Hand-over after the visit to the automation brand

They sell drive kits to builders of small pick-and-place and packing machines. They make the amplifier and cables, and want the motor made under contract with their label on it: a 200 W AC servo motor with a holding brake and an absolute encoder. Volume is 100,000 a year. Their aim is 60 euros ex works.

**Ratings**
- 0.637 N m at 3000 rpm, continuously, in 40 °C air on a 250 x 250 x 6 mm aluminium plate
- 2.23 N m peak; 6000 rpm top speed
- Three-phase 200 V from their amplifier; 24 V for the brake
- The brake must hold the rated torque with the power off
- Position, including whole turns, must survive a power cut; their cable carries a battery
- Shaft loads 245 N sideways, 19.5 mm from the mounting face, and 74 N endways; bearing life 20,000 h at 3000 rpm

**Must fit**
- 60 mm square flange, pilot 50 h7 x 3 mm, four 5.5 mm holes on a 70 mm circle. M5 cap screws go in from the motor side with a straight key.
- Shaft 14 h6, 30 mm long, 5 mm key, M5 thread in the end
- Face and pilot run true to the shaft within 0.04 mm
- Power and brake plug: six ways, for 0.64 mm square posts. Signal plug: seven ways at 1.27 mm. Each is held by two M2 screws.

**Room and weight**
- At most 90 mm behind the mounting face
- Motors stand in rows at 66 mm pitch; 75 mm high over the connectors, plugs not counted
- At most 1.1 kg, as many ride on moving arms

**Surroundings:** dust and washing-down splash, so IP65 with plugs fitted. The shaft opening is exempt.

The maker winds, machines and assembles in house. Around it are the usual suppliers: forges, platers, plastics and rubber moulders, spring winders, foundries of every kind, powder-metal firms, press shops, extruders, heat treaters, tube benders and circuit-board houses.

The designer's answer:

**What the ratings ask of 60 mm**

At 3000 rpm, 0.637 N m is 200 W. The side load acts 23.5 mm ahead of the front bearing's middle. With 57.9 mm between bearings, the front one carries 245 x 81.4 / 57.9 = 344 N and the rear one 99 N.

The row pitch keeps connectors off the sides, so both sockets go on top. The M5 heads are 8.5 mm across and pass 24.75 mm from each centre line. The body is therefore a 60 mm square with corners relieved to 19.5 mm from the centre lines, with R6 roots.

**Where the brake goes**

A brake in line behind the rear bearing is simple. But the bearing and its spring take 7.6 mm, and a wall to carry them 2.2 mm. Added to an 80 mm body, that makes 89.8 mm before any running clearance, and leaves only 0.2 mm under 90 mm. So the brake's magnet becomes a ring round the rear bearing, and its bore is the bearing's seat. The body stays at 80 mm.

From the front come flange, wound frame, brake housing, rear bracket and encoder cover. Four M3 screws tie bracket, housing and frame to the flange, so three joints need one set of screws. At 1.5 kN each, the thread sees 1500 / 5.03 = 298 MPa.

**Getting the torque from an 18.5 mm stack**

The gap's mean radius is 16.8 mm, so rated torque needs a shear of 0.637 / (2π x 0.0168² x 0.0185) = 19 kPa, and peak torque 68 kPa. That calls for neodymium magnets and a well-filled slot.

A one-piece stator must be wound through its slot openings, and the needle's path costs copper. At about 40% fill, the loss would be some 40 W. Twelve separate teeth are wound from outside and then slid together. Each takes 86 turns of 0.355 mm wire in a 15.1 mm² window, a fill of 56%. Four coils of 0.9 ohm make a phase, so rated copper loss is 3 x 1.6² x 3.6 = 28 W cold. Epoxy potting carries this heat to the frame and encloses the live parts, leaving only the terminals exposed.

I estimate 0.66 N m at 1.6 A and 2.26 N m at 5.8 A. The back-EMF at 6000 rpm is then 0.66 / 1.6 / 3 x 628 x √3 = 150 V between lines, below the 200 V supply.

Ten magnets sit on a laminated core. At 6000 rpm each pulls outward with 0.0026 x 628² x 0.015 = 15 N, or 0.1 MPa on its glue. Glass tape backs the glue up. The running gap is 0.4 mm.

**Bearings that reach 20,000 hours**

The front bearing takes thrust both ways: 74 N plus 62 N from the preload spring. A 6002 would last about 13,000 h. A 6202 lasts about 28,000 h, so it goes in, bonded and held by a circlip. The rear 6900 slides in the magnet's bore against a wave washer and lasts about 25,000 h. The C45 shaft has k5 journals. At the front bearing it bends at 245 x 23.5 / 331 = 17 MPa. Even tripled at the collar's sharp corner, that is far below the 250 MPa or so that C45 bears in fatigue.

**Holding with the power off**

Six springs press a splined phenolic disc between armature and fixed plate with 80 N. It rubs on both faces at a mean radius of 16.7 mm, so at a friction of 0.35 it holds 80 x 2 x 0.0167 x 0.35 = 0.94 N m. At 0.25 it still holds 0.67 N m.

The 78 ohm coil takes 24² / 78 = 7.4 W. I estimate its hot, low-voltage pull at 151 N across the new 0.15 mm gap and 84 N at the 0.25 mm wear limit, where the springs still press with 77 N. Spacers, armature and disc set the gap, so their working faces are ground or faced.

**Knowing the angle in what length is left**

An emitter on one side of the disc and a detector on the other need two boards. A reflective sensor needs one, above a 26 mm glass disc. A ring magnet on the same hub drives a turn counter backed by the cable's battery. The hub's screw stands inside that magnet, so it is non-magnetic stainless. The sensor and counter chips aren't in the model yet.

**Housings: weight and price**

Zinc castings would allow thin walls, but the four housings, frame included, weigh about 0.18 kg in aluminium and would gain about 0.26 kg at the same sizes, taking the motor past 1.1 kg. Flange, housing and bracket are therefore die-cast A380, with 1° draft outside and 2° on cores.

The frame is different. Draft of 1° over its 32 mm would take 0.56 mm from a wall that is only 2 mm at the flats. It is sawn from a 6063 extrusion, which also conducts heat better.

The 60 euro aim settles the brake magnet. Turning it from bar would make about 100 g of swarf in bore and coil window alone, so it is sintered near to shape. Laminations, plates and contacts are stamped. Insulators, sockets, encoder carrier and cover are moulded. Shaft, spacers and encoder hub are turned.

**Current without loose wires**

Soldering leads while closing the motor would need slack and handwork 500,000 times a year. Instead, three forks on the stator's board and two on the brake slide on to the power socket's tails as the housings close. Dowels clock them, and plastic fins part the phases. The earth lead is soldered on the bench and ends under its own screw on a bare pad. Seven encoder leads run in a loop to a latched plug, so the cover can be lifted first and unplugged after.

O-rings of 1 mm cord seal the three spigots in 0.8 mm glands. Flat gaskets seal cover and sockets, and hard feet limit their squeeze.

**Truth of the mounting face**

The registers, brake seat and rear bearing seat have up to 0.14 mm of play together. That can put the rear bearing 0.07 mm off and tilt the 60 mm face by 0.07 mm, which is too much. The closed motor is therefore set between centres on its own shaft, and face and pilot take their last cut there.

**Closing it, and opening it again**

1. Wind and join the teeth, solder on the board, shrink on the frame and pot.
2. Build the rotor and press it into the flange's bearing.
3. Guide the rotor into the stator.
4. Add the housing with its power socket, then the bracket with its brake, and tighten the tie screws.
5. Finish the face and pilot.
6. Fit the encoder, centre its disc on the running shaft, and close the cover.

Bearings, O-rings, magnets, dowels, circlip and all screws but the four tie screws are bought. The encoder can be reached through four screws. Reaching the brake means removing the encoder and the tie screws, after which run-out must be checked again.

**Check against the brief**

- Rated and peak torque: to be tested; the estimates leave only 4% and 1%. If they fall short, the stack must grow into the 10 mm of length left.
- 6000 rpm on 200 V: to be tested; 150 V back-EMF by calculation.
- Continuous duty at 40 °C: to be tested; I expect windings near 105 °C.
- Brake: met by calculation when new, 0.94 N m at a friction of 0.35. To be tested when worn: at a friction of 0.25 it is 0.643 N m, only 1% over the rated torque, and release is tightest there too, 84 N against 77 N. Friction, spring force and pull must be measured before production; if they fail, the wear limit must come down or springs and magnet grow. The splines and spacers leave about 1° of play. It is a holding brake, not a stopping brake.
- Position through a power cut: to be tested; whole turns depend on the cable's battery.
- Shaft loads and bearing life: met by calculation, about 25,000 h at the shorter-lived bearing. Toward the rear, the front journal's press fit takes the thrust, with no shoulder to back it. The preload leaves it 74 - 62 = 12 N; its grip at the least interference, 0.001 mm, is to be tested.
- Flange, pilot, shaft and plugs: met as given. Flange 60 mm, holes 5.5 mm on 70 mm; pilot 49.975 to 50 mm, 3 mm high; shaft 13.989 to 14 mm, 30 mm long, 5 mm key, M5 thread; six 0.64 mm posts, seven pins at 1.27 mm, two M2 threads each.
- Run-out of 0.04 mm: to be measured after the last cut.
- Length: met, 80 mm behind the face.
- Row pitch: met, 60.1 mm wide over the label, of 66 mm.
- Height: met, 68 mm of 75 mm.
- Mass: met by calculation, about 0.97 kg; the program's 0.9 kg is a nominal figure.
- IP65: to be tested. The shaft has no oil seal, so it shouldn't face an oil-filled gearbox unsealed.
- 60 euros: not costed; parts and labour have to be priced. The sintered magnet, extruded frame and slide-on forks serve it.
- 100,000 a year: the dies and moulds suit it. Winding 1.2 million teeth a year has yet to be planned.

design.py (build123d, millimetres) builds the pieces and their assembly, and ends with product, the parts list, where each made piece names the folder of its shop programs. Its other words: bodies: what moves as one, the first standing still; joins: how the copies of a body hold; joints: a tree, each at 0 in the pose drawn; after: joints that move first; flexible: thin and springy; stops: copies that meet at the end of a range; springs: their two ends; cables: drawn only; order: each copy with the way it comes from, and how far; show: about six seconds of the product at work; stands: false if it is held, hung or bolted down; mounted: what a wall, door or bench holds; in_place: wound, tied or threaded where it sits; carries: the load of its use; yearly: how many are made in a year; spec: the ratings, loads, sizes and flows of such a product; drives: what moves each axis; tools: tool points with their payload; tolerances: datums, sizes and fits that matter, by piece. Part 1 of 2:

FILE: design.py
"""AC servo motor, 60 mm flange, 200 W, with holding brake and absolute encoder.

Pieces are drawn with z along the shaft, toward the rear, and y up. A name that
ends in _AT is a station: a distance behind the mounting face.
"""
import math

from build123d import *


# ---- Outside
SIZE = 60  # across the flats
LOBE = 19.5  # half width of a side, between the corner reliefs
RELIEF_R = 6
EDGE_R = 1
SEAM = 0.4  # chamfer at the joints of the castings
DRAFT = 1  # outer walls of castings, sockets and carrier
CORE_DRAFT = 2
FRAME_AT, HOUSING_AT, BRACKET_AT, COVER_AT, LENGTH = 10, 42, 51, 57.3, 80
PLATE_T, PLATE_R, PLATE_EDGE_R = 6, 5, 0.8
PILOT_D, PILOT_H = 49.99, 3  # 50 h7, for the machine's or gearhead's register
MOUNT_PCD, MOUNT_D, MOUNT_SINK = 70, 5.5, 6.4  # for M5 screws
MOUTH_D = 26
TIE = (27, 16.5)  # one tie screw; the others follow at right angles
TIE_SINK, TIE_SEAT, TIE_POCKET_R = 4.2, 1.5, 3.1
TIE_LENGTH, TIE_THREAD, TIE_HEAD_D, TIE_HEAD_H, TIE_HEX, TIE_HEX_DEEP = 52, 14, 5.5, 3, 2.5, 1.6  # head as ISO 4762
LABEL_L, LABEL_W, LABEL_T, LABEL_R, LABEL_AT = 33, 20, 0.1, 1, 10.5
CLEAR = {2: 2.4, 2.5: 2.9, 3: 3.4}  # clearance holes
SINK_M2 = 4.48  # for an ISO 10642 head
PITCH = {2: 0.4, 2.5: 0.45, 3: 0.5, 5: 0.8}

# ---- Spigots and seals
REGISTER_D = 55  # flange in frame, and housing in bracket
STATOR_D = 56  # also the housing's register in the frame
SPIGOT_L, SPIGOT_PLAY, LEAD = 3, 0.03, 0.3
CORD, GLAND_FROM, GLAND_W, GLAND_DEEP = 1, 0.4, 1.4, 0.8
COVER_GASKET_T, COVER_GAP = 1.8, 1.35  # free, and squeezed until the feet round the screws land
GASKET_ROOM = 0.3  # beside a foot
DOWEL_D, DOWEL_DRILL, DOWEL_SLIP, DOWEL_DEEP = 2, 1.9, 2.05, 4  # ISO 2338
DOWEL_XY, DOWEL_L = (27.6, -11.6), 16  # it clocks frame and bracket to the housing

# ---- Bearings
# The front one is bonded in its seat, and takes the thrust both ways; the rear one slides in the brake's yoke. Both last over 25,000 h at the rated loads.
FRONT_BEARING, FRONT_RING_D, FRONT_BEARING_AT = (15, 35, 11), 21.4, -1.5  # 6202
REAR_BEARING, REAR_RING_D, REAR_BEARING_AT = (10, 22, 6), 13.8, 58.9  # 6900
FRONT_SEAT_D, REAR_SEAT_D = FRONT_BEARING[1] + 0.02, REAR_BEARING[1] + 0.01
CLIP_AT = FRONT_BEARING_AT + FRONT_BEARING[2]
CLIP_T, CLIP_GROOVE_D, CLIP_GROOVE_W = 1.5, 37, 1.6  # DIN 472, 35 x 1.5
CLIP_LUG, CLIP_B, CLIP_HOLE, CLIP_GAP = 5.4, 3.4, 2.5, 6.8
WAVE_OD, WAVE_ID, WAVE_T, WAVE_HIGH = 21.6, 16.8, 0.3, 1.6  # as fitted; 2.8 high when free
WAVE_AT = REAR_BEARING_AT + REAR_BEARING[2]

# ---- Inside of the front flange
HUB_D, HUB_END = 40.4, 12.1
FLANGE_ROOM_D, FLANGE_WALL, FLANGE_SLOPE_R = 52.2, 3.2, 23.5
RIBS, RIB_T, RIB_TOP, RIB_R = 8, 2.2, 7, 0.6

# ---- Stator
# It gives 0.66 N m at 1.6 A and 2.26 N m at 5.8 A. Film parts the coils, and resin encloses all that is live.
SLOTS, FIRST_TOOTH = 12, -15
LAM_T, LAMS, STACK_AT = 0.5, 37, 16.6
STACK = LAM_T * LAMS  # the die adds or drops a sheet to hold this within half a sheet
BORE_D, SHRINK_FIT = 34, 0.09
TOOTH_W, SHOE_W, SHOE_X, YOKE_X = 4.2, 7.4, 17.8, 24.4  # _X: distance out along the tooth
TONGUE_R, TONGUE_X, LAM_R = 0.6, 26.6, 0.25
LINER_T, END_WALL_T, LINER_PLAY = 0.6, 0.8, 0.25  # the play is at each end of the stack
INNER_LIP, OUTER_LIP, POST_T, POST_W = 3.3, 4.6, 1.6, 3.5  # lips stand beyond the stack's ends
SNAP_W, SNAP_BARB, SNAP_SLIT, SNAP_ROOT, SNAP_FROM, SNAP_TO, SNAP_PLAY = 0.5, 0.35, 0.45, 2, 1.2, 2, 0.05
COIL_GAP = 0.15  # from a coil to the middle of its slot
COIL_FROM, COIL_TO = SHOE_X + LINER_T, YOKE_X - LINER_T
TURNS, WIRE_D, COIL_OHMS = 86, 0.355, 0.9  # 0.411 over its grade 2 enamel; laid in layers, copper fills 56% of the window
SEPARATOR_T, SEPARATOR_FROM, SEPARATOR_TO, SEPARATOR_L = 0.25, 17.9, 25.2, STACK + 6
COIL_PIN_XY, COIL_PIN_GRIP, COIL_PIN_TIP = (24.5, 2.6), 2, 0.3
PIN, POWER_PIN = (0.5, 0.5), (0.64, 1.2)  # thickness, and width of the shank
BARB_H, BARB_L, BARB_AT, COLLAR_T, COLLAR_OVER = 0.1, 0.55, (0.3, 0.85), 0.5, 0.35
RING_OD, RING_ID, BOARD_T, RING_HOLE = 51.4, 35, 1, 0.9
RING_AT = STACK_AT + STACK + OUTER_LIP + COLLAR_T
RESIN_ROOM = 0.3  # from the potting to the castings that close over it
RESIN_RIB = (0.8, 4, 1.7)  # between the forks, for creepage
RESIN_NOSE = [(19, 12.8), (24.2, 11.4)]  # radius and station of its front cone

# ---- Shaft
SHAFT_D, SHAFT_OUT, TIP_CHAMFER = 13.995, 30, 0.7  # 14 h6, for a coupling or pulley
TIP_THREAD, TIP_TAP, TIP_DRILL, TIP_SINK = 5, 8, 11, 5.4  # thread and depths
KEY_W, KEY_L, KEY_DEEP, KEY_AT = 5, 14, 3, -19.5
KEYWAY_W = KEY_W - 0.02  # P9
JOURNAL_FIT, CORE_FIT, HUB_FIT, CONE_L = 0.006, 0.02, 0.03, 1  # the core's seat is knurled as well, and drawn plain
COLLAR_D, CORE_BORE, NECK_D, BRAKE_HUB_BORE, REAR_NECK_D, STUB_D = 19.5, 17, 16, 14, 13, 6
STUB_AT, SHAFT_END, STUB_PLAY = 65.2, 68.8, 0.015
STUB_THREAD, STUB_TAP, STUB_DRILL = 2.5, 5.6, 7.5

# ---- Rotor
POLES, CORE_FLAT = 10, 13.7
MAGNET_W, MAGNET_T, MAGNET_EDGE, NIB_H = 8, 2.7, 1.7, 0.5
BAND_T = 0.2
BALANCE_D, BALANCE_T = 32, 1.5

# ---- Brake
# Six springs press with 80 N and hold 0.9 N m, or the rated torque down to a friction of 0.25.
# At 120 C and 21.6 V the coil pulls 151 N across the new gap, and 84 N at the wear limit of 0.25.
YOKE_END = WAVE_AT + WAVE_HIGH
BRAKE_PLATE_T, LINING_T, ARMATURE_T, BRAKE_GAP, YOKE_T = 1.8, 3, 2.3, 0.15, 14.8
YOKE_AT = YOKE_END - YOKE_T
ARMATURE_AT = YOKE_AT - BRAKE_GAP - ARMATURE_T
LINING_AT = ARMATURE_AT - LINING_T
BRAKE_PLATE_AT = LINING_AT - BRAKE_PLATE_T
YOKE_D, YOKE_PLAY, YOKE_LEAD, ARMATURE_BORE = 49, 0.04, 0.5, 22.6
BRAKE_PLATE_D, BRAKE_PLATE_BORE, BRAKE_FLAT, LINING_D = 49.4, 26.5, 18.2, 35.8
LINING_RING_D, LINING_DISH = 31, 0.4  # only the outer ring rubs
WINDOW_ID, WINDOW_OD, WINDOW_DEEP, WINDOW_GAP, POTTING_T, POTTING_SINK = 28.6, 39.4, 12.4, 0.15, 0.4, 0.1
BRAKE_R = 22  # circle of the springs, spacers and screws
SPACER_FIRST, SPRING_FIRST, YOKE_SCREW_FIRST = 30, 45, 90
SPACER_D, SPACER_BORE, SPACER_SLOT = 4, 2.2, 4.1
SPACER_L = YOKE_AT - LINING_AT
SPRINGS, SPRING_D, SPRING_WIRE, SPRING_COILS, SPRING_FREE = 6, 3, 0.5, 9, 10.6
SPRING_POCKET_D, SPRING_POCKET_DEEP = 3.3, 7.5
SPRING_L = SPRING_POCKET_DEEP + BRAKE_GAP
YOKE_TAP, YOKE_DRILL = 5.5, 6.8
YOKE_DOWEL_XY, YOKE_DOWEL_L = (BRAKE_R, 0), 6  # it clocks the brake, and so its forks, to the bracket
SPLINES, SPLINE_ROOT_D, SPLINE_TIP_D, SPLINE_ROOT_W, SPLINE_TIP_W, SPLINE_PLAY = 20, 22.6, 25.2, 2.1, 1.3, 0.06
BRAKE_HUB_L, BRAKE_HUB_LEAD = 3.7, 0.4
BRAKE_HUB_AT = ARMATURE_AT - 0.5 - BRAKE_HUB_L
SHIELD_D, SHIELD_BORE, SHIELD_T, SHIELD_CONE, SHIELD_DISH = 21.5, 10.1, 0.4, (6.9, 8.2), 0.6  # it turns with the shaft, clamped by the rear bearing
SHIELD_AT = REAR_BEARING_AT - SHIELD_T

# ---- Brake housing and power socket
HOUSING_L = BRACKET_AT - HOUSING_AT
HOUSING_MOUTH_D, HOUSING_BORE, HOUSING_STEP = 52.8, 50.4, 0.5
EARTH_R, EARTH_ANGLE, EARTH_LUG_D, EARTH_LUG_TOP, TAG_TURN = 22, 330, 5.6, 3.3, 90
EARTH_PAD_D, EARTH_PAD_TOP = 5, 3.7  # milled bare after painting
TAG_AT, LEAD_WAY_R, LEAD_WAY_AT = HOUSING_AT + EARTH_PAD_TOP, 23.3, 43.4
TAG_T, TAG_RING, TAG_W, TAG_L, TAG_HOLE, TAG_EYE, LOCK_WASHER = 0.3, 4.8, 2.5, 10, 2.7, 1.2, (2.6, 5.1, 0.6)
POWER_X, POWER_SEAT_Y = 1.8, 27.4  # off centre, to clear a tie screw
POWER_AT = HOUSING_AT + HOUSING_L / 2
POWER_FLANGE, POWER_FLANGE_T, POWER_WINDOW, POWER_WINDOW_DEEP = (31.8, 7.4), 1.8, (20, 4.6), 5.4
POWER_FOOT, POWER_GASKET_T, POWER_GAP, POWER_GASKET_W = 0.7, 1.5, 1.15, 1  # the gasket free, and squeezed in its gland
POWER_TUB_H, POWER_MOUTH, POWER_MOUTH_DEEP = 3.7, (18.1, 2.7), 4
POWER_CELL, POWER_SKIRT = (1.6, 2.4), 2  # each tail stands in a cell of its own, for creepage
POWER_COMB, POWER_FIN = 2.5, 0.8  # fins part the phases' forks
POWER_R, POWER_PLAY = 1.5, 0.2
POWER_TUB = [v - POWER_PLAY for v in POWER_WINDOW]
POWER_GLAND = (POWER_TUB[0] + 2 * (POWER_GASKET_W + GASKET_ROOM), POWER_FLANGE[1])
POWER_SCREW_X, POWER_TAP, POWER_DRILL = 13, 3.1, 3.7  # blind, so that they don't pass the gasket by
PHASE_PINS, EARTH_PIN, BRAKE_PINS = {"W": -7.8, "V": -4.1, "U": -0.4}, 2.9, (5.2, 7.8)  # square posts, for 0.64 mm crimp receptacles
POWER_PINS = [*PHASE_PINS.values(), EARTH_PIN, *BRAKE_PINS]
PARTITION_X, PARTITION_T = 1.25, 0.9  # it keys the plug; earth lies between it and the brake's posts
PLUG_SCREW_X, PLUG_SCREW_AT, PLUG_TAP, PLUG_DRILL = 13.8, 38.5, 2.8, 3.6

# ---- Forks of stator and brake, which slide on to the power contacts' tails as the motor is closed
FORK_Y, FORK_SHANK, FORK_BASE, FORK_RAMP = 21.2, 1.6, 1.1, 0.8
FORK_W, FORK_SLOT, FORK_WAIST, FORK_GAP, FORK_MOUTH = 2, 1, 1.3, 0.46, 1.4  # the gap when free
FORK_NOSE = POWER_AT - RING_AT - BOARD_T
PHASE_FORKS = [(POWER_X + x, FORK_Y) for x in PHASE_PINS.values()]
BRAKE_FORKS = [(POWER_X + x, FORK_Y) for x in BRAKE_PINS]
CONNECTOR, CONNECTOR_R, CONNECTOR_ROOM = (6.4, 2.4, 2.5), 24.3, 0.6  # the brake's block, and the room round it in the armature
CONNECTOR_X, CONNECTOR_AT = POWER_X + sum(BRAKE_PINS) / 2, POWER_AT + FORK_NOSE
LEAD_SLOT_Y, LEAD_SLOT_DEEP, NOTCH_Y = 15, CONNECTOR_AT + CONNECTOR[2] - YOKE_AT, 18

# ---- Rear bracket
BRACKET_L = COVER_AT - COVER_GAP - BRACKET_AT
BRACKET_FLOOR = YOKE_END - BRACKET_AT
BRACKET_BACK = BRACKET_FLOOR + 2.2
REGISTER_DEEP = SPIGOT_L + 0.2
COVER_PILOT_D, COVER_PILOT_TOP, BRACKET_CUP_D, BRACKET_HOLE = 54.6, 8.2, 52.6, 14
REAR_HUB_D, REAR_HUB_BORE, CARRIER_SEAT_D, CARRIER_SEAT_DEEP = 35, 29.6, 31, 1.8
POST_D = 5

# ---- Encoder
# A reflective head with its own emitter reads the disc across 1.6 mm, and bears 0.3 more or less.
DISC_AT, CARRIER_AT, ENCODER_BOARD_AT = 70.2, 71.5, 73.5
CARRIER_D, CARRIER_BORE, CARRIER_SKIRT, CARRIER_PLAY = 46, 28.4, 1.5, 0.1
CARRIER_H = ENCODER_BOARD_AT - CARRIER_AT
BOARD_SCREW_R, BOARD_SCREW_FIRST, BOARD_HOLE = 19.5, 30, 2.2
PEG_XY, PEG_D, PEG_HOLE = (-BOARD_SCREW_R, 0), 1.55, 1.6  # one peg clocks the carrier, and two place the board
DISC_D, DISC_BORE, DISC_T, TRACK_R = 26, 14, 0.8, 10.7
DISC_HUB_NECK, DISC_HUB_D, DISC_HUB_T, DISC_HUB_WEB = 10.5, 19, 1, 1.2
DISC_SPIGOT_D, DISC_LAND_D, DISC_BED = 13.5, 15.2, 0.1  # the disc floats in elastic glue, and is centred by its track on the running shaft
COUNTER_D, COUNTER_BORE, COUNTER_T, GLUE_GAP = 11, 5.2, 1.6, 0.04  # the turn counter's magnet, close round the head of the hub's screw
COUNTER_AT = SHAFT_END + 0.2 + DISC_HUB_WEB
HEADER_XY, HEADER, HEADER_PLUG, HEADER_PITCH = (4.5, 13.5), (14.25, 6.1, 2), (11.5, 2, 1.7), 1.5
LOOP_X, LOOP_Y, LOOP_AT, LOOP_R = -10.5, 0, 77.1, 24.6  # the leads' slack lies over the board, so that the cover can be lifted and unplugged

# ---- Encoder cover and its socket
COVER_L = LENGTH - COVER_AT
COVER_INSET, COVER_DRAFT, COVER_CORNER_R, COVER_EDGE_R = 0.3, 1.5, 1.8, 1
COVER_BORE, COVER_END_T, COVER_POCKET_WALL, COVER_CORE_D = 54.8, 2, 1.5, 3.7
COVER_SCREW, COVER_SEAT, COVER_POCKET_R, COVER_POCKET_W = (-26, 15.4), 15, 3.3, 4.4
SOCKET_X, SOCKET_AT, PAD_Y, PAD = -8.5, 70, 29, (16.6, 15.6)
SOCKET_GASKET_T, SOCKET_GAP = 1.6, 1.25  # free and squeezed; thick, since both its faces are moulded
SOCKET_GASKET_W = 1.5  # a narrow rim, which the socket's thin base can squeeze without bowing
SOCKET_BASE, SOCKET_BASE_T, SOCKET_BASE_R, SOCKET_H = (18, 17), 1.8, 1.5, 7.7
SOCKET_BLOCK, SOCKET_LUG, SOCKET_R = (15.2, 7), (5.6, 7.3), 1
SOCKET_SCREW, SOCKET_INSERT = (-5.7, 5.8), (4.9, 4.7)
SOCKET_MOUTH, SOCKET_MOUTH_DEEP, SOCKET_WINDOW = (11, 4.2), 5.2, (10.4, 4)
SOCKET_PINS = [1.27 * (k - 3) for k in range(7)]  # shield, 0 V, 5 V, serial pair, battery pair
INSERT_D, INSERT_L, TAPPING_D, TAPPING_PILOT, TAPPING_DEEP = 3, 3, 2.2, 1.75, 5.3
COVER_FOOT, COVER_FOOT_R, PAD_FOOT = 3, 28.8, 2.2  # how far the feet reach from their screws, and from the axis
SOCKET_BOSS_W, SOCKET_BOSS_Y = 4.2, 23.8

POWER_TAIL, POWER_REACH, SIGNAL_TAIL, SIGNAL_REACH = 5.5, 3.6, 4.6, 3.5  # contacts, each way from the shoulder's foot
COVER_HOLLOW_XY, COVER_HOLLOW = (-5.6, -5), (3.2, 3.4, 4)  # under the socket's gasket

LOW = (Align.CENTER, Align.CENTER, Align.MIN)
HIGH = (Align.CENTER, Align.CENTER, Align.MAX)


def tan(degrees):
    return math.tan(math.radians(degrees))


def polar(r, degrees):
    return r * math.cos(math.radians(degrees)), r * math.sin(math.radians(degrees))


def circle_of(r, count, first=0):
    return [polar(r, first + 360 * k / count) for k in range(count)]


def turned_by(point, degrees):
    x, y = point
    return polar(math.hypot(x, y), math.degrees(math.atan2(y, x)) + degrees)


def four(point):
    return [turned_by(point, 90 * k) for k in range(4)]


def both(point):
    return [point, (-point[0], -point[1])]


def half_section(points, radius=0, rounded=()):
    """A face of (r, z) points, to revolve about z; the corners listed in rounded get the radius."""
    with BuildSketch(Plane.XZ) as section:
        Polygon(*points, align=None)
        if rounded:
            fillet([v for v in section.vertices() if any(math.dist((v.X, v.Y), points[k]) < 1e-6 for k in rounded)], radius)
    return section.sketch


def ring_section(inner, outer, z0, z1):
    return half_section([(inner / 2, z0), (outer / 2, z0), (outer / 2, z1), (inner / 2, z1)])


def drafted(sketch, height, angle):
    """The sketch raised along its normal, with walls that lean in by the angle (out, if it is negative)."""
    solids = []
    for face in sketch.faces():
        base = Plane(origin=face.center(), z_dir=face.normal_at() * math.copysign(1, height))
        prism = Solid.extrude(face, base.z_dir * abs(height))
        solids.append(prism.draft([f for f in prism.faces() if abs(f.normal_at().dot(base.z_dir)) < 0.5], base, angle))
    return solids


def body_outline(inset=0, edge=EDGE_R):
    """The square with four relieved corners that frame, castings and cover share."""
    half, lobe = SIZE / 2 - inset, LOBE - inset
    with BuildSketch() as outline:
        Rectangle(2 * half, 2 * lobe)
        Rectangle(2 * lobe, 2 * half)
        fillet([v for v in outline.vertices() if max(abs(v.X), abs(v.Y)) < half - 1], RELIEF_R + inset)
        fillet([v for v in outline.vertices() if abs(v.X) + abs(v.Y) > half + lobe - 0.01], edge)
    return outline.sketch


def corner_pockets(z, screw, out, aside, radius):
    """Four pockets, open to the outside, whose walls stand off a screw toward the axis (out) and the middle of its side (aside)."""
    x, y = screw
    with BuildSketch(Plane.XY.offset(z)) as pockets:
        for k in range(4):
            with Locations(Rotation(0, 0, 90 * k)):
                with Locations((x + math.copysign(7 - out, x), y + math.copysign(7 - aside, y))):
                    RectangleRounded(14, 14, radius)
    return pockets.sketch


def spigot(d, z, way):
    """(r, z) points up a spigot with its O-ring gland and lead-in, from the shoulder at z."""
    r, floor = (d - SPIGOT_PLAY) / 2, d / 2 - GLAND_DEEP
    rises = [(r, 0), (r, GLAND_FROM), (floor, GLAND_FROM), (floor, GLAND_FROM + GLAND_W), (r, GLAND_FROM + GLAND_W), (r, SPIGOT_L - LEAD), (r - LEAD, SPIGOT_L)]
    return [(radius, z + way * rise) for radius, rise in rises]


# ---------------------------------------------------------------- Housings

FLANGE_BORE = [  # from the rear
    (FRONT_SEAT_D / 2 + LEAD, HUB_END), (FRONT_SEAT_D / 2, HUB_END - LEAD),
    (FRONT_SEAT_D / 2, CLIP_AT + CLIP_GROOVE_W), (CLIP_GROOVE_D / 2, CLIP_AT + CLIP_GROOVE_W), (CLIP_GROOVE_D / 2, CLIP_AT),
    (FRONT_SEAT_D / 2, CLIP_AT), (FRONT_SEAT_D / 2, FRONT_BEARING_AT),
    (MOUTH_D / 2, FRONT_BEARING_AT), (MOUTH_D / 2, LEAD - PILOT_H), (MOUTH_D / 2 + LEAD, -PILOT_H)]


def flange_body():
    """The flange before its bores and holes."""
    top = FRAME_AT + SPIGOT_L
    floor = FLANGE_WALL - PILOT_H
    room = [(HUB_D / 2, HUB_END), (HUB_D / 2 + (HUB_END - floor) * tan(CORE_DRAFT), floor), (FLANGE_SLOPE_R, floor),
            (FLANGE_ROOM_D / 2 - (top - FLANGE_WALL) * tan(CORE_DRAFT), FLANGE_WALL), (FLANGE_ROOM_D / 2, top), (0, top), (0, HUB_END)]
    with BuildPart() as flange:
        with BuildSketch(mode=Mode.PRIVATE) as plate:
            RectangleRounded(SIZE, SIZE, PLATE_R)
        add(drafted(plate.sketch, PLATE_T, DRAFT))
        fillet(flange.faces().sort_by(Axis.Z)[-1].edges(), PLATE_EDGE_R)
        add(drafted(body_outline(), FRAME_AT, DRAFT))
        chamfer(flange.faces().sort_by(Axis.Z)[-1].edges(), SEAM)
        revolve(half_section([(0, -PILOT_H), (PILOT_D / 2 - SEAM, -PILOT_H), (PILOT_D / 2, SEAM - PILOT_H), (PILOT_D / 2, 0), (0, 0)]), Axis.Z)
        revolve(half_section([(0, FRAME_AT), *spigot(REGISTER_D, FRAME_AT, 1), (0, top)]), Axis.Z)
        revolve(half_section(room, 1, (1, 2, 3)), Axis.Z, mode=Mode.SUBTRACT)
        with BuildSketch(Plane.XY.offset(floor - 0.1), mode=Mode.PRIVATE) as ribs:
            with PolarLocations((HUB_D + FLANGE_ROOM_D) / 4, RIBS):
                Rectangle(1 + (FLANGE_ROOM_D - HUB_D) / 2, RIB_T)
        add(drafted(ribs.sketch, RIB_TOP - floor, CORE_DRAFT))
        rib_faces = [f for f in flange.faces().filter_by(GeomType.PLANE)
                     if HUB_D < 2 * math.hypot(f.center().X, f.center().Y) < FLANGE_ROOM_D and floor < f.center().Z < FRAME_AT]
        fillet(ShapeList(rib_faces).edges(), RIB_R)
    return flange.part


def make_front_flange():
    with BuildPart() as flange:
        add(flange_body())
        revolve(half_section([(0, HUB_END), *FLANGE_BORE, (0, -PILOT_H)]), Axis.Z, mode=Mode.SUBTRACT)
        with Locations(Plane(origin=(0, 0, 0), x_dir=(1, 0, 0), z_dir=(0, 0, -1))):
            with PolarLocations(MOUNT_PCD / 2, 4, 45):
                CounterSinkHole(MOUNT_D / 2, MOUNT_SINK / 2, PLATE_T, 90)
        with Locations(*four(TIE)):
            Cylinder(3 / 2, FRAME_AT, align=LOW, mode=Mode.SUBTRACT)
            Cone(TIE_SINK / 2, 0, TIE_SINK / 2, align=LOW, mode=Mode.SUBTRACT)
    return flange.part


FRAME_L = HOUSING_AT - FRAME_AT
FRAME_BORE = [  # from the rear; the stator stops on the shoulder
    (STATOR_D / 2 + LEAD, FRAME_L), (STATOR_D / 2, FRAME_L - LEAD), (STATOR_D / 2, STACK_AT - FRAME_AT),
    (REGISTER_D / 2, STACK_AT - FRAME_AT), (REGISTER_D / 2, LEAD), (REGISTER_D / 2 + LEAD, 0)]


def make_frame():
    with BuildPart() as frame:
        extrude(body_outline(), amount=FRAME_L)
        revolve(half_section([(0, FRAME_L), *FRAME_BORE, (0, 0)]), Axis.Z, mode=Mode.SUBTRACT)
        with Locations(*four(TIE)):
            Hole(CLEAR[3] / 2)
        with Locations((*DOWEL_XY, FRAME_L)):
            Hole(DOWEL_SLIP / 2, DOWEL_DEEP)
        with Locations(*[Location((POWER_X + side * PLUG_SCREW_X, SIZE / 2, PLUG_SCREW_AT - FRAME_AT), (-90, 0, 0)) for side in (-1, 1)]):
            Cylinder(2 / 2, PLUG_TAP, align=HIGH, mode=Mode.SUBTRACT)  # M2, for the power plug
            Cylinder((2 - PITCH[2]) / 2, PLUG_DRILL, align=HIGH, mode=Mode.SUBTRACT)
    return frame.part


def housing_body():
    """The brake housing before its holes and window."""
    end = HOUSING_L + SPIGOT_L
    step, lean = HOUSING_STEP, tan(CORE_DRAFT)
    bore = [(0, -SPIGOT_L), (HOUSING_MOUTH_D / 2 + (SPIGOT_L + step) * lean, -SPIGOT_L), (HOUSING_MOUTH_D / 2, step),
            (HOUSING_BORE / 2, step), (HOUSING_BORE / 2 + (end - step) * lean, end), (0, end)]
    with BuildPart() as housing:
        add(drafted(Pos(0, 0, HOUSING_L) * body_outline(), -HOUSING_L, DRAFT))
        chamfer(housing.faces().sort_by(Axis.Z)[0].edges(), SEAM)
        revolve(half_section([(0, 0), *spigot(STATOR_D, 0, -1), (0, -SPIGOT_L)]), Axis.Z)
        revolve(half_section([(0, HOUSING_L), *spigot(REGISTER_D, HOUSING_L, 1), (0, end)]), Axis.Z)
        revolve(half_section(bore), Axis.Z, mode=Mode.SUBTRACT)
        with BuildSketch(Plane.XY.offset(step), mode=Mode.PRIVATE) as lug:
            with PolarLocations(EARTH_R + 2, 1, EARTH_ANGLE):
                RectangleRounded(EARTH_LUG_D + 4, EARTH_LUG_D, EARTH_LUG_D / 2 - 0.5)
        add(drafted(lug.sketch, EARTH_LUG_TOP - step, CORE_DRAFT))
        with Locations((*polar(EARTH_R, EARTH_ANGLE), EARTH_LUG_TOP)):
            Cylinder(EARTH_PAD_D / 2, EARTH_PAD_TOP - EARTH_LUG_TOP, align=LOW)
    return housing.part


def make_brake_housing():
    seat = Plane(origin=(POWER_X, POWER_SEAT_Y, HOUSING_L / 2), x_dir=(1, 0, 0), z_dir=(0, 1, 0))
    with BuildPart() as housing:
        add(housing_body())
        with PolarLocations(EARTH_R, 1, EARTH_ANGLE):
            Hole(2.5 / 2)
        with Locations(*four(TIE)):
            Hole(CLEAR[3] / 2)
        with Locations(DOWEL_XY):
            Hole(DOWEL_D / 2)
        with BuildSketch(seat):
            RectangleRounded(*POWER_FLANGE, POWER_R)
        extrude(amount=SIZE / 2 - POWER_SEAT_Y, mode=Mode.SUBTRACT)
        with BuildSketch(seat):
            RectangleRounded(*POWER_GLAND, POWER_R)
        extrude(amount=POWER_FOOT - POWER_GAP, mode=Mode.SUBTRACT)
        with BuildSketch(seat):
            RectangleRounded(*POWER_WINDOW, POWER_R)
        extrude(amount=-POWER_WINDOW_DEEP, mode=Mode.SUBTRACT)
        with Locations(seat):
            with Locations(*both((POWER_SCREW_X, 0))):
                Cylinder(2 / 2, POWER_TAP, align=HIGH, mode=Mode.SUBTRACT)
                Cylinder((2 - PITCH[2]) / 2, POWER_DRILL, align=HIGH, mode=Mode.SUBTRACT)
    return housing.part


REAR_HUB_END = CARRIER_AT - BRACKET_AT
BRACKET_BORE = [  # from the front: housing's register, yoke's seat, and the floor that bears the wave washer
    (REGISTER_D / 2 + LEAD, 0), (REGISTER_D / 2, LEAD), (REGISTER_D / 2, REGISTER_DEEP),
    (YOKE_D / 2 + LEAD, REGISTER_DEEP), (YOKE_D / 2, REGISTER_DEEP + LEAD), (YOKE_D / 2, BRACKET_FLOOR),
    (BRACKET_HOLE / 2, BRACKET_FLOOR), (BRACKET_HOLE / 2, BRACKET_BACK)]
CARRIER_SEAT = [(CARRIER_SEAT_D / 2 + LEAD, REAR_HUB_END), (CARRIER_SEAT_D / 2, REAR_HUB_END - LEAD),
                (CARRIER_SEAT_D / 2, REAR_HUB_END - CARRIER_SEAT_DEEP), (REAR_HUB_BORE / 2 - LEAD, REAR_HUB_END - CARRIER_SEAT_DEEP)]
BOARD_SCREWS = circle_of(BOARD_SCREW_R, 3, BOARD_SCREW_FIRST)


def tie_pockets():
    return drafted(corner_pockets(TIE_SEAT, TIE, TIE_POCKET_R, TIE_POCKET_R, TIE_POCKET_R), BRACKET_L, -CORE_DRAFT)


def bracket_body():
    """The rear bracket before its bores and holes."""
    lean = tan(CORE_DRAFT)
    foot = (REAR_HUB_END - BRACKET_BACK) * lean
    back = [(0, BRACKET_L), (COVER_PILOT_D / 2, BRACKET_L), (COVER_PILOT_D / 2 - (COVER_PILOT_TOP - BRACKET_L) * lean, COVER_PILOT_TOP),
            (BRACKET_CUP_D / 2 + (BRACKET_BACK - COVER_PILOT_TOP) * lean, COVER_PILOT_TOP + 1), (BRACKET_CUP_D / 2, BRACKET_BACK),
            (REAR_HUB_D / 2 + foot, BRACKET_BACK), (REAR_HUB_D / 2, REAR_HUB_END),
            (REAR_HUB_BORE / 2 + foot, REAR_HUB_END), (REAR_HUB_BORE / 2, BRACKET_BACK), (0, BRACKET_BACK)]
    with BuildPart() as bracket:
        add(drafted(Pos(0, 0, BRACKET_L) * body_outline(), -BRACKET_L, DRAFT))
        chamfer(bracket.faces().sort_by(Axis.Z)[0].edges(), 1.5 * SEAM)
        add(tie_pockets(), mode=Mode.SUBTRACT)
        revolve(half_section(back, 0.8, (4, 5, 8)), Axis.Z)
        with Locations(*[(*p, BRACKET_BACK) for p in (*BOARD_SCREWS, PEG_XY)]):
            Cone(POST_D / 2 + foot, POST_D / 2, REAR_HUB_END - BRACKET_BACK, align=LOW)
    return bracket.part


def make_rear_bracket():
    with BuildPart() as bracket:
        add(bracket_body())
        revolve(half_section([(0, 0), *BRACKET_BORE, (0, BRACKET_BACK)]), Axis.Z, mode=Mode.SUBTRACT)
        revolve(half_section([(0, REAR_HUB_END), *CARRIER_SEAT, (0, REAR_HUB_END - CARRIER_SEAT_DEEP)]), Axis.Z, mode=Mode.SUBTRACT)
        with Locations(*four(TIE)):
            Hole(CLEAR[3] / 2)
        with Locations(*four(COVER_SCREW)):
            Hole(3 / 2)
        with Locations(DOWEL_XY, YOKE_DOWEL_XY):
            Hole(DOWEL_SLIP / 2)
        with PolarLocations(BRAKE_R, 3, YOKE_SCREW_FIRST):
            Hole(CLEAR[2.5] / 2)
        with Locations(*BOARD_SCREWS):
            Hole(2 / 2)
        with Locations(PEG_XY):
            Hole(PEG_HOLE / 2)
    return bracket.part


PAD_PLANE = Plane(origin=(SOCKET_X, PAD_Y, SOCKET_AT - COVER_AT), x_dir=(1, 0, 0), z_dir=(0, 1, 0))
COVER_POCKET = (COVER_SCREW, COVER_POCKET_R, COVER_POCKET_W, COVER_POCKET_R)
COVER_CORES = four((-COVER_SCREW[0], COVER_SCREW[1]))  # hollows in the thick corners; the second lies under the socket


def cover_feet(room=0):
    """The corners round the cover's screws, outside the seal."""
    with BuildSketch() as feet:
        add(corner_pockets(0, COVER_SCREW, COVER_FOOT + room, COVER_FOOT + room, 1 + room))
        Circle(COVER_FOOT_R - room, mode=Mode.SUBTRACT)
    return feet.sketch


def pad_feet(room=0):
    """The corners of the socket's recess round its screws."""
    with BuildSketch() as feet:
        with Locations(*both(tuple(v + math.copysign(4 - PAD_FOOT - room, v) for v in SOCKET_SCREW))):
            RectangleRounded(8, 8, 1 + room)
    return feet.sketch


def cover_room():
    """What the cover leaves free inside."""
    deep, wall = COVER_L - COVER_END_T, COVER_POCKET_WALL
    room = [(0, 0), (COVER_BORE / 2, 0), (COVER_BORE / 2 - deep * tan(COVER_DRAFT), deep), (0, deep)]
    boss_x, boss_from = SOCKET_X - SOCKET_SCREW[0], SOCKET_AT - COVER_AT + SOCKET_SCREW[1] - SOCKET_BOSS_W / 2
    with BuildPart() as inside:
        revolve(half_section(room, 1, (2,)), Axis.Z)
        behind_pockets = corner_pockets(COVER_SEAT - wall, COVER_SCREW, COVER_POCKET_R + wall, COVER_POCKET_W + wall, COVER_POCKET_R + wall)
        add(drafted(behind_pockets, COVER_L, -DRAFT), mode=Mode.SUBTRACT)
        with BuildSketch(Plane.XY.offset(boss_from), mode=Mode.PRIVATE) as boss:
            with Locations((boss_x, SOCKET_BOSS_Y + 4)):
                RectangleRounded(SOCKET_BOSS_W, 8, 1)
        add(drafted(boss.sketch, COVER_L, -DRAFT), mode=Mode.SUBTRACT)
        with Locations(*four(COVER_SCREW)):
            Cone(COVER_CORE_D / 2, CLEAR[3] / 2, COVER_SEAT, align=LOW)
        for k, place in enumerate(COVER_CORES):
            depth = SOCKET_AT - COVER_AT - SOCKET_SCREW[1] - 2.2 if k == 1 else deep
            with Locations(place):
                Cone(COVER_CORE_D / 2, COVER_CORE_D / 2 - depth * tan(COVER_DRAFT), depth, align=LOW)
    return inside.part


def cover_openings():
    """The window under the socket, the hollow beside it and the holes for the socket's screws."""
    with BuildPart() as openings:
        with BuildSketch(PAD_PLANE, mode=Mode.PRIVATE) as window:
            RectangleRounded(*SOCKET_WINDOW, 1)
        add(drafted(window.sketch, -8, DRAFT))
        with BuildSketch(PAD_PLANE, mode=Mode.PRIVATE) as hollow:
            with Locations(COVER_HOLLOW_XY):
                RectangleRounded(*COVER_HOLLOW[:2], 1)
        add(drafted(hollow.sketch, -COVER_HOLLOW[2], DRAFT))
        with Locations(PAD_PLANE):
            with Locations(*[(*p, SOCKET_GAP) for p in both(SOCKET_SCREW)]):
                Cylinder(TAPPING_PILOT / 2, TAPPING_DEEP, align=HIGH)
    return openings.part


def make_encoder_cover():
    with BuildPart() as cover:
        add(drafted(body_outline(COVER_INSET, COVER_CORNER_R), COVER_L, COVER_DRAFT))
        fillet(cover.faces().sort_by(Axis.Z)[-1].edges(), COVER_EDGE_R)
        add(drafted(corner_pockets(COVER_SEAT, *COVER_POCKET), COVER_L, -DRAFT), mode=Mode.SUBTRACT)
        with BuildSketch(PAD_PLANE):
            RectangleRounded(*(v + 2 * GASKET_ROOM for v in PAD), 1 + GASKET_ROOM)
        extrude(amount=SOCKET_GAP, mode=Mode.SUBTRACT)
        with BuildSketch(PAD_PLANE):
            RectangleRounded(*(v + 2 * GASKET_ROOM for v in PAD), 1 + GASKET_ROOM)
            add(pad_feet(), mode=Mode.INTERSECT)
        extrude(amount=SOCKET_GAP)
        with BuildSketch():
            add(body_outline(COVER_INSET, COVER_CORNER_R))
            add(cover_feet(), mode=Mode.INTERSECT)
            with Locations(*four(COVER_SCREW)):
                Circle(COVER_CORE_D / 2, mode=Mode.SUBTRACT)
        extrude(amount=-COVER_GAP)
        add(cover_room(), mode=Mode.SUBTRACT)
        add(cover_openings(), mode=Mode.SUBTRACT)
    return cover.part


TIE_PROFILE = [(0, -TIE_LENGTH), (1.5 - SEAM, -TIE_LENGTH), (1.5, SEAM - TIE_LENGTH), (1.5, 0), (TIE_HEAD_D / 2, 0),
               (TIE_HEAD_D / 2, TIE_HEAD_H - LEAD), (TIE_HEAD_D / 2 - LEAD, TIE_HEAD_H), (0, TIE_HEAD_H)]


def make_tie_screw():
    with BuildPart() as screw:
        revolve(half_section(TIE_PROFILE), Axis.Z)
        with BuildSketch(Plane.XY.offset(TIE_HEAD_H)):
            RegularPolygon(TIE_HEX / 2, 6, major_radius=False)
        extrude(amount=-TIE_HEX_DEEP, mode=Mode.SUBTRACT)
    return screw.part


def make_cover_gasket():
    with BuildPart() as gasket:
        extrude(body_outline(COVER_INSET + GASKET_ROOM, COVER_CORNER_R), amount=COVER_GASKET_T)  # it lies back in the seam
        Hole(COVER_BORE / 2)
        extrude(cover_feet(GASKET_ROOM), amount=COVER_GASKET_T, mode=Mode.SUBTRACT)
    return gasket.part


def make_label():
    with BuildPart() as label:
        with BuildSketch():
            RectangleRounded(LABEL_L, LABEL_W, LABEL_R)
        extrude(amount=LABEL_T)
    return label.part


# ---------------------------------------------------------------- Sockets; z points out of the motor's top

def pin_slot(section):
    return section[0], section[1] + BARB_H


def make_encoder_socket():
    with BuildPart() as socket:
        with BuildSketch(mode=Mode.PRIVATE) as base:
            RectangleRounded(*SOCKET_BASE, SOCKET_BASE_R)
        add(drafted(base.sketch, SOCKET_BASE_T, DRAFT))
        fillet(socket.faces().sort_by(Axis.Z)[-1].edges(), 0.5)
        with BuildSketch(Plane.XY.offset(SOCKET_BASE_T), mode=Mode.PRIVATE) as block:
            Rectangle(*SOCKET_BLOCK)
            with Locations(*both(((SOCKET_BLOCK[0] - SOCKET_LUG[0]) / 2, SOCKET_LUG[1] / 2))):
                Rectangle(*SOCKET_LUG)
            fillet(block.vertices(), SOCKET_R)
        add(drafted(block.sketch, SOCKET_H - SOCKET_BASE_T, DRAFT))
        with BuildSketch(Plane.XY.offset(SOCKET_H - SOCKET_MOUTH_DEEP), mode=Mode.PRIVATE) as mouth:
            RectangleRounded(*SOCKET_MOUTH, 0.6)
            with Locations((-2, SOCKET_MOUTH[1] / 2)):
                Rectangle(1.4, 1.6, mode=Mode.SUBTRACT)  # key
        add(drafted(mouth.sketch, SOCKET_MOUTH_DEEP, -DRAFT), mode=Mode.SUBTRACT)
        with Locations(*[(x, 0) for x in SOCKET_PINS]):
            Box(*pin_slot(PIN), 2 * SOCKET_H, mode=Mode.SUBTRACT)
        with Locations(*both(SOCKET_SCREW)):
            Hole(CLEAR[2] / 2)
        with Locations((0, 0, SOCKET_H)):
            with Locations(*both(SOCKET_INSERT)):
                Cylinder(INSERT_D / 2, INSERT_L + 2, align=HIGH, mode=Mode.SUBTRACT)
    return socket.part


def make_socket_gasket():
    with BuildPart() as gasket:
        with BuildSketch() as rim:
            RectangleRounded(*PAD, 1)
            add(pad_feet(GASKET_ROOM), mode=Mode.SUBTRACT)
            offset(amount=-SOCKET_GASKET_W, mode=Mode.SUBTRACT)
            fillet([v for v in rim.vertices() if any(math.isclose(abs(p), side / 2 - SOCKET_GASKET_W) for p, side in zip(v, PAD))], 0.5)
        extrude(amount=SOCKET_GASKET_T)
    return gasket.part


POWER_FINS = [(a + b) / 2 for a, b in zip(POWER_PINS, POWER_PINS[1:len(PHASE_PINS) + 1])]


def make_power_socket():
    with BuildPart() as socket:
        with BuildSketch(mode=Mode.PRIVATE) as rim:
            RectangleRounded(*(v - POWER_PLAY for v in POWER_FLANGE), POWER_R)
        add(drafted(rim.sketch, POWER_FLANGE_T, DRAFT))
        with BuildSketch():  # feet
            add(rim.sketch)
            Rectangle(*POWER_GLAND, mode=Mode.SUBTRACT)
        extrude(amount=-POWER_FOOT)
        with BuildSketch(mode=Mode.PRIVATE) as tub:
            RectangleRounded(*POWER_TUB, POWER_R)
        add(drafted(tub.sketch, -POWER_TUB_H - POWER_SKIRT - POWER_COMB, DRAFT))
        with BuildSketch(Plane.XY.offset(POWER_FLANGE_T - POWER_MOUTH_DEEP), mode=Mode.PRIVATE) as mouth:
            RectangleRounded(*POWER_MOUTH, 0.6)
            with Locations((PARTITION_X, 0)):
                Rectangle(PARTITION_T, POWER_MOUTH[1], mode=Mode.SUBTRACT)
        add(drafted(mouth.sketch, POWER_MOUTH_DEEP, -DRAFT), mode=Mode.SUBTRACT)
        with BuildSketch(Plane.XY.offset(-POWER_TUB_H)):
            with Locations(*[(x, 0) for x in POWER_PINS]):
                RectangleRounded(*POWER_CELL, 0.4)
        extrude(amount=-POWER_SKIRT, mode=Mode.SUBTRACT)
        with BuildSketch(Plane.XY.offset(-POWER_TUB_H - POWER_SKIRT)):  # all but the comb, which is open to the front
            with Locations((-POWER_TUB[0] / 2, -POWER_CELL[1] / 2)):
                Rectangle(*POWER_TUB, align=Align.MIN)
            with Locations((PARTITION_X, 0)):
                Rectangle(*POWER_TUB, align=(Align.MIN, Align.CENTER))
            with Locations(*[(x, 0) for x in POWER_FINS]):
                Rectangle(POWER_FIN, POWER_TUB[1], mode=Mode.SUBTRACT)
        extrude(amount=-POWER_COMB, mode=Mode.SUBTRACT)
        with Locations(*[(x, 0) for x in POWER_PINS]):
            Box(*pin_slot(POWER_PIN), 2 * POWER_TUB_H, mode=Mode.SUBTRACT)
        with Locations((0, 0, POWER_FLANGE_T)):
            with Locations(*both((POWER_SCREW_X, 0))):
                CounterSinkHole(CLEAR[2] / 2, SINK_M2 / 2, counter_sink_angle=90)
    return socket.part


def make_power_gasket():
    with BuildPart() as gasket:
        with BuildSketch():
            RectangleRounded(*(v + 2 * POWER_GASKET_W for v in POWER_TUB), POWER_R + POWER_GASKET_W)
            RectangleRounded(*POWER_TUB, POWER_R, mode=Mode.SUBTRACT)
        extrude(amount=POWER_GASKET_T)
    return gasket.part


def barbed_shank(wide, length):
    """It runs from x = 0 toward -x, with two pairs of barbs."""
    with BuildSketch() as shank:
        Rectangle(length, wide, align=(Align.MAX, Align.CENTER))
        fillet(shank.vertices().group_by(Axis.X)[0], 0.2)
        with Locations(*[(-x, 0) for x in BARB_AT]):
            Polygon((-BARB_L, -wide / 2), (0, -wide / 2 - BARB_H), (0, wide / 2 + BARB_H), (-BARB_L, wide / 2), align=None)
    return shank.sketch


def shouldered_pin(section, below, above):
    """A flat pin along x; its shoulder starts at x = 0, between the shank and a square post."""
    thick, wide = section
    with BuildPart() as pin:
        with BuildSketch() as flat:
            Rectangle(above, thick, align=(Align.MIN, Align.CENTER))
            fillet(flat.vertices().group_by(Axis.X)[-1], 0.2)
            Rectangle(COLLAR_T, wide + 2 * COLLAR_OVER, align=(Align.MIN, Align.CENTER))
            add(barbed_shank(wide, below))
        extrude(amount=thick)
    return pin.part


def make_fork_terminal():
    """A tuning-fork contact; each tapered arm is sprung 0.09 by the tail, and presses it with 1.6 N."""
    tip = FORK_NOSE + FORK_RAMP
    jaw = [(FORK_BASE, FORK_SLOT / 2), (FORK_NOSE - FORK_RAMP, FORK_WAIST / 2), (FORK_NOSE - 0.15, FORK_GAP / 2), (FORK_NOSE + 0.15, FORK_GAP / 2), (tip, FORK_MOUTH / 2)]
    with BuildPart() as fork:
        with BuildSketch():
            Rectangle(tip, FORK_W, align=(Align.MIN, Align.CENTER))
            Polygon(*[(x, -y) for x, y in jaw], *reversed(jaw), align=None, mode=Mode.SUBTRACT)
            add(barbed_shank(PIN[1], FORK_SHANK))
        extrude(amount=PIN[0])
    return fork.part


def make_coil_pin():
    return shouldered_pin(PIN, COIL_PIN_GRIP, COLLAR_T + BOARD_T + COIL_PIN_TIP)


def make_power_contact():
    return shouldered_pin(POWER_PIN, POWER_TAIL, POWER_REACH)


def make_signal_contact():
    return shouldered_pin(PIN, SIGNAL_TAIL, SIGNAL_REACH)


# ---------------------------------------------------------------- Stator; a tooth points out along x

HALF_SLOT = 180 / SLOTS


def tooth_outline():
    with BuildSketch() as tooth:
        with Locations((YOKE_X, 0)):
            Rectangle(STATOR_D, STATOR_D, align=(Align.MIN, Align.CENTER))
        Rectangle(2 * YOKE_X, TOOTH_W)
        Rectangle(2 * SHOE_X, SHOE_W)
        Polygon((0, 0), polar(STATOR_D, -HALF_SLOT), polar(STATOR_D, HALF_SLOT), align=None, mode=Mode.INTERSECT)
        Circle((STATOR_D + SHRINK_FIT) / 2, mode=Mode.INTERSECT)
        Circle(BORE_D / 2, mode=Mode.SUBTRACT)
        fillet([v for v in tooth.vertices() if v.X < SHOE_X + 0.01 and abs(v.Y) > SHOE_W / 2 - 0.01], LAM_R)
        with Locations(polar(TONGUE_X, -HALF_SLOT)):
            Circle(TONGUE_R)
        with Locations(polar(TONGUE_X, HALF_SLOT)):
            Circle(TONGUE_R + 0.01, mode=Mode.SUBTRACT)
    return tooth.sketch


def make_tooth_lamination():
    with BuildPart() as lamination:
        extrude(tooth_outline(), amount=LAM_T)
    return lamination.part


LINER_HALF = STACK / 2 + LINER_PLAY
SPOOL = (TOOTH_W + 2 * LINER_T, 2 * (LINER_HALF + END_WALL_T))  # what the wire lies on


def slot_half(x):
    return x * tan(HALF_SLOT) - COIL_GAP


def insulator_body():
    """Half a spool with its lips and posts, before the tooth's window; z = 0 is the stack's middle."""
    beside = (Align.MIN, Align.MIN, Align.CENTER)
    with BuildPart() as half:
        with BuildSketch(Plane.YZ.offset(COIL_FROM)):
            RectangleRounded(*SPOOL, LINER_T)
        extrude(amount=COIL_TO - COIL_FROM)
        split(bisect_by=Plane.XZ, keep=Keep.BOTTOM)
        with Locations((SHOE_X, 0, 0)):
            Box(LINER_T, slot_half(SHOE_X), STACK + 2 * INNER_LIP, align=beside)
        with Locations((COIL_TO, 0, 0)):
            Box(LINER_T, slot_half(COIL_TO), STACK + 2 * OUTER_LIP, align=beside)
        post_h = OUTER_LIP - LINER_PLAY
        with Locations(*[(COIL_TO, 0, end * (LINER_HALF + post_h / 2)) for end in (-1, 1)]):
            Box(POST_T, POST_W, post_h, align=beside)
    return half.part

def make_insulator():
    """One of the two halves that snap together round a tooth."""
    middle = (COIL_FROM + COIL_TO) / 2
    with BuildPart() as half:
        add(insulator_body())
        Box(STATOR_D, TOOTH_W, 2 * LINER_HALF, mode=Mode.SUBTRACT)
        arm, barb, play = SNAP_W / 2, SNAP_W / 2 + SNAP_BARB, SNAP_PLAY
        back = -arm - SNAP_SLIT
        slits = [(back, 0), (back, SNAP_ROOT), (-back, SNAP_ROOT), (-back, 0)]
        hook = [(-arm, SNAP_ROOT), (-arm, -SNAP_TO), (arm, -SNAP_TO), (barb, -SNAP_FROM - 0.2), (barb, -SNAP_FROM), (arm, -SNAP_FROM), (arm, SNAP_ROOT)]
        notch = [(back, 0), (back, SNAP_TO + 2 * play), (barb + play, SNAP_TO + 2 * play), (barb + play, SNAP_FROM - 2 * play), (arm + play, SNAP_FROM - 2 * play), (arm + play, 0)]
        for end, corners, mode in ((1, slits, Mode.SUBTRACT), (1, hook, Mode.ADD), (-1, notch, Mode.SUBTRACT)):  # a hook at one end, its notch at the other
            with BuildSketch(Plane.XY.offset(end * LINER_HALF)):
                Polygon(*[(middle + x, y) for x, y in corners], align=None)
            extrude(amount=END_WALL_T, dir=(0, 0, end), mode=mode)
        with Locations(*[(*COIL_PIN_XY, end * (STACK / 2 + OUTER_LIP)) for end in (-1, 1)]):
            Box(*pin_slot(PIN), 2 * (COIL_PIN_GRIP + 0.3), mode=Mode.SUBTRACT)
    return half.part


def coil_body():
    with BuildPart() as coil:
        for x in (COIL_FROM, COIL_TO):
            build = slot_half(x) - SPOOL[0] / 2
            with BuildSketch(Plane.YZ.offset(x)):
                RectangleRounded(SPOOL[0] + 2 * build, SPOOL[1] + 2 * build, LINER_T + build)
        loft(ruled=True)
    return coil.part


def make_coil():
    with BuildPart() as coil:
        add(coil_body())
        with BuildSketch(Plane.YZ):
            RectangleRounded(*SPOOL, LINER_T)
        extrude(amount=YOKE_X, mode=Mode.SUBTRACT)
    return coil.part


def make_phase_separator():
    with BuildPart() as film:
        with BuildSketch():
            with Locations(((SEPARATOR_FROM + SEPARATOR_TO) / 2, 0)):
                RectangleRounded(SEPARATOR_TO - SEPARATOR_FROM, SEPARATOR_L, 1)
        extrude(amount=SEPARATOR_T)
    return film.part


TOOTH_ANGLES = [FIRST_TOOTH + 360 * k / SLOTS for k in range(SLOTS)]
COIL_PINS = [turned_by((COIL_PIN_XY[0], side * COIL_PIN_XY[1]), angle) for angle in TOOTH_ANGLES for side in (-1, 1)]


def make_connection_ring():
    with BuildPart() as ring:
        revolve(ring_section(RING_ID, RING_OD, 0, BOARD_T), Axis.Z)
        with Locations(*COIL_PINS, *PHASE_FORKS):
            Hole(RING_HOLE / 2)
    return ring.part


def make_stator_potting():
    """Resin, cast under vacuum between the frame and a mandrel; only the forks stand out of it."""
    stack_end, face = STACK_AT + STACK, HOUSING_AT + HOUSING_STEP - RESIN_ROOM
    nose, nose_end = FLANGE_ROOM_D / 2 - RESIN_ROOM, FRAME_AT + SPIGOT_L + RESIN_ROOM
    tail, tail_from = HOUSING_MOUTH_D / 2 - RESIN_ROOM, HOUSING_AT - SPIGOT_L - RESIN_ROOM
    waist, ring_back = TONGUE_X - 2 * TONGUE_R, RING_AT + BOARD_T
    room = [(BORE_D / 2, RESIN_NOSE[0][1]), *RESIN_NOSE, (nose, RESIN_NOSE[1][1]), (nose, nose_end), (REGISTER_D / 2, nose_end), (REGISTER_D / 2, STACK_AT),
            (waist, STACK_AT), (waist, stack_end), (STATOR_D / 2, stack_end), (STATOR_D / 2, tail_from), (tail, tail_from), (tail, face), (BORE_D / 2, face)]
    with BuildPart(mode=Mode.PRIVATE) as tooth:  # a wound tooth and its film, as one block
        extrude(tooth_outline(), amount=STACK / 2, both=True)
        add(insulator_body())
        add(insulator_body(), rotation=(180, 0, 0))
        add(coil_body())
        with PolarLocations(SEPARATOR_FROM, 1, HALF_SLOT):
            Box(waist - SEPARATOR_FROM, 2 * COIL_GAP + 0.05, SEPARATOR_L, align=(Align.MIN, Align.CENTER, Align.CENTER))
    with BuildPart() as resin:
        revolve(half_section(room), Axis.Z)
        with Locations(*[(POWER_X + x, FORK_Y, face) for x in POWER_FINS]):
            Box(*RESIN_RIB, align=LOW)
        for angle in TOOTH_ANGLES:
            add(Location((0, 0, STACK_AT + STACK / 2), (0, 0, angle)) * tooth.part, mode=Mode.SUBTRACT)
        revolve(ring_section(RING_ID, RING_OD, RING_AT, ring_back), Axis.Z, mode=Mode.SUBTRACT)
        with Locations(*[(*p, RING_AT - COLLAR_T) for p in COIL_PINS]):  # solder joints
            Cylinder(0.7, COLLAR_T + BOARD_T + COIL_PIN_TIP, align=LOW, mode=Mode.SUBTRACT)
        with Locations(*[(*p, ring_back) for p in PHASE_FORKS]):
            Cylinder(RING_HOLE / 2, FORK_SHANK, align=HIGH, mode=Mode.SUBTRACT)
            Box(FORK_W, PIN[0], FORK_BASE, align=LOW, mode=Mode.SUBTRACT)
    return resin.part


# ---------------------------------------------------------------- Rotor

SHAFT_STEPS = [  # diameter, and the station where it ends
    (SHAFT_D, -PILOT_H), (FRONT_BEARING[0] + JOURNAL_FIT, CLIP_AT), (COLLAR_D, STACK_AT - BALANCE_T),
    (CORE_BORE + CORE_FIT, STACK_AT + STACK + BALANCE_T + CONE_L), (NECK_D, BRAKE_HUB_AT), (BRAKE_HUB_BORE + HUB_FIT, ARMATURE_AT + CONE_L),
    (REAR_NECK_D, SHIELD_AT), (REAR_BEARING[0] + JOURNAL_FIT, STUB_AT), (STUB_D - STUB_PLAY, SHAFT_END)]


def shaft_profile():
    """(r, z) from the tip to the rear end; a small step is a cone, the others have a lead-in."""
    points = [(SHAFT_D / 2 - TIP_CHAMFER, -SHAFT_OUT), (SHAFT_D / 2, TIP_CHAMFER - SHAFT_OUT)]
    for (d, z), (after, _) in zip(SHAFT_STEPS, SHAFT_STEPS[1:]):
        if abs(after - d) < 4 * LEAD:
            points += [(d / 2, z - CONE_L), (after / 2, z)]
        elif after > d:
            points += [(d / 2, z), (after / 2 - LEAD, z), (after / 2, z + LEAD)]
        else:
            points += [(d / 2, z - LEAD), (d / 2 - LEAD, z), (after / 2, z)]
    r = SHAFT_STEPS[-1][0] / 2
    return points + [(r, SHAFT_END - LEAD), (r - LEAD, SHAFT_END)]


def tapped_end(z, way, thread, tapped, drilled, sink):
    """(r, z) points of a countersunk, tapped hole in a shaft's end."""
    r, core = thread / 2, (thread - PITCH[thread]) / 2
    hole = [(0, 0), (sink / 2, 0), (r, (sink / 2 - r) / tan(30)), (r, tapped), (core, tapped), (core, drilled), (0, drilled + core / tan(59))]
    return [(radius, z + way * depth) for radius, depth in hole]


def make_shaft():
    with BuildPart() as shaft:
        revolve(half_section([(0, -SHAFT_OUT), *shaft_profile(), (0, SHAFT_END)]), Axis.Z)
        revolve(half_section(tapped_end(-SHAFT_OUT, 1, TIP_THREAD, TIP_TAP, TIP_DRILL, TIP_SINK)), Axis.Z, mode=Mode.SUBTRACT)
        revolve(half_section(tapped_end(SHAFT_END, -1, STUB_THREAD, STUB_TAP, STUB_DRILL, STUB_THREAD + 0.5)), Axis.Z, mode=Mode.SUBTRACT)
        with BuildSketch(Plane.YZ.offset(SHAFT_D / 2 - KEY_DEEP)):
            with Locations((0, KEY_AT)):
                SlotOverall(KEY_L, KEYWAY_W, rotation=90)
        extrude(amount=KEY_DEEP, mode=Mode.SUBTRACT)
    return shaft.part


def rotor_outline():
    with BuildSketch() as core:
        RegularPolygon(CORE_FLAT + NIB_H, POLES, major_radius=False, rotation=180 / POLES)
        with PolarLocations(CORE_FLAT + NIB_H, POLES):
            Rectangle(2 * NIB_H, MAGNET_W + 0.1, mode=Mode.SUBTRACT)  # a magnet's seat, between two ribs
        Circle(CORE_BORE / 2, mode=Mode.SUBTRACT)
    return core.sketch


def make_rotor_lamination():
    with BuildPart() as lamination:
        extrude(rotor_outline(), amount=LAM_T)
    return lamination.part


def make_magnet():
    """A loaf: thin edges smooth the field."""
    w = MAGNET_W / 2
    with BuildPart() as magnet:
        with BuildSketch():
            with BuildLine():
                Polyline((MAGNET_EDGE, w), (0, w), (0, -w), (MAGNET_EDGE, -w))
                ThreePointArc((MAGNET_EDGE, -w), (MAGNET_T, 0), (MAGNET_EDGE, w))
            make_face()
        extrude(amount=STACK)
    return magnet.part


def plain_ring(inner, outer, height):
    with BuildPart() as ring:
        with BuildSketch():
            Circle(outer / 2)
            Circle(inner / 2, mode=Mode.SUBTRACT)
        extrude(amount=height)
    return ring.part


def make_magnet_band():
    """Tape, drawn taut over the magnets' crowns."""
    rise = MAGNET_T - MAGNET_EDGE
    crown = (MAGNET_W ** 2 / 4 + rise ** 2) / (2 * rise)
    with BuildPart() as band:
        for radius, mode in ((crown + BAND_T, Mode.ADD), (crown, Mode.SUBTRACT)):
            with BuildSketch():
                RegularPolygon(CORE_FLAT + MAGNET_T - crown, POLES)
                offset(amount=radius)
            extrude(amount=STACK, mode=mode)
    return band.part


def make_balance_plate():
    return plain_ring(CORE_BORE, BALANCE_D, BALANCE_T)


# ---------------------------------------------------------------- Brake

def spline_outline(play=0):
    root, tip = SPLINE_ROOT_D / 2 + play, SPLINE_TIP_D / 2 + play
    wide, narrow = SPLINE_ROOT_W / 2 + play, SPLINE_TIP_W / 2 + play
    tooth = [(root, -wide), (tip, -narrow), (tip, narrow), (root, wide)]
    with BuildSketch() as spline:
        Polygon(*[turned_by(p, 360 * k / SPLINES) for k in range(SPLINES) for p in tooth], align=None)
        fillet(spline.vertices(), 0.3)
    return spline.sketch
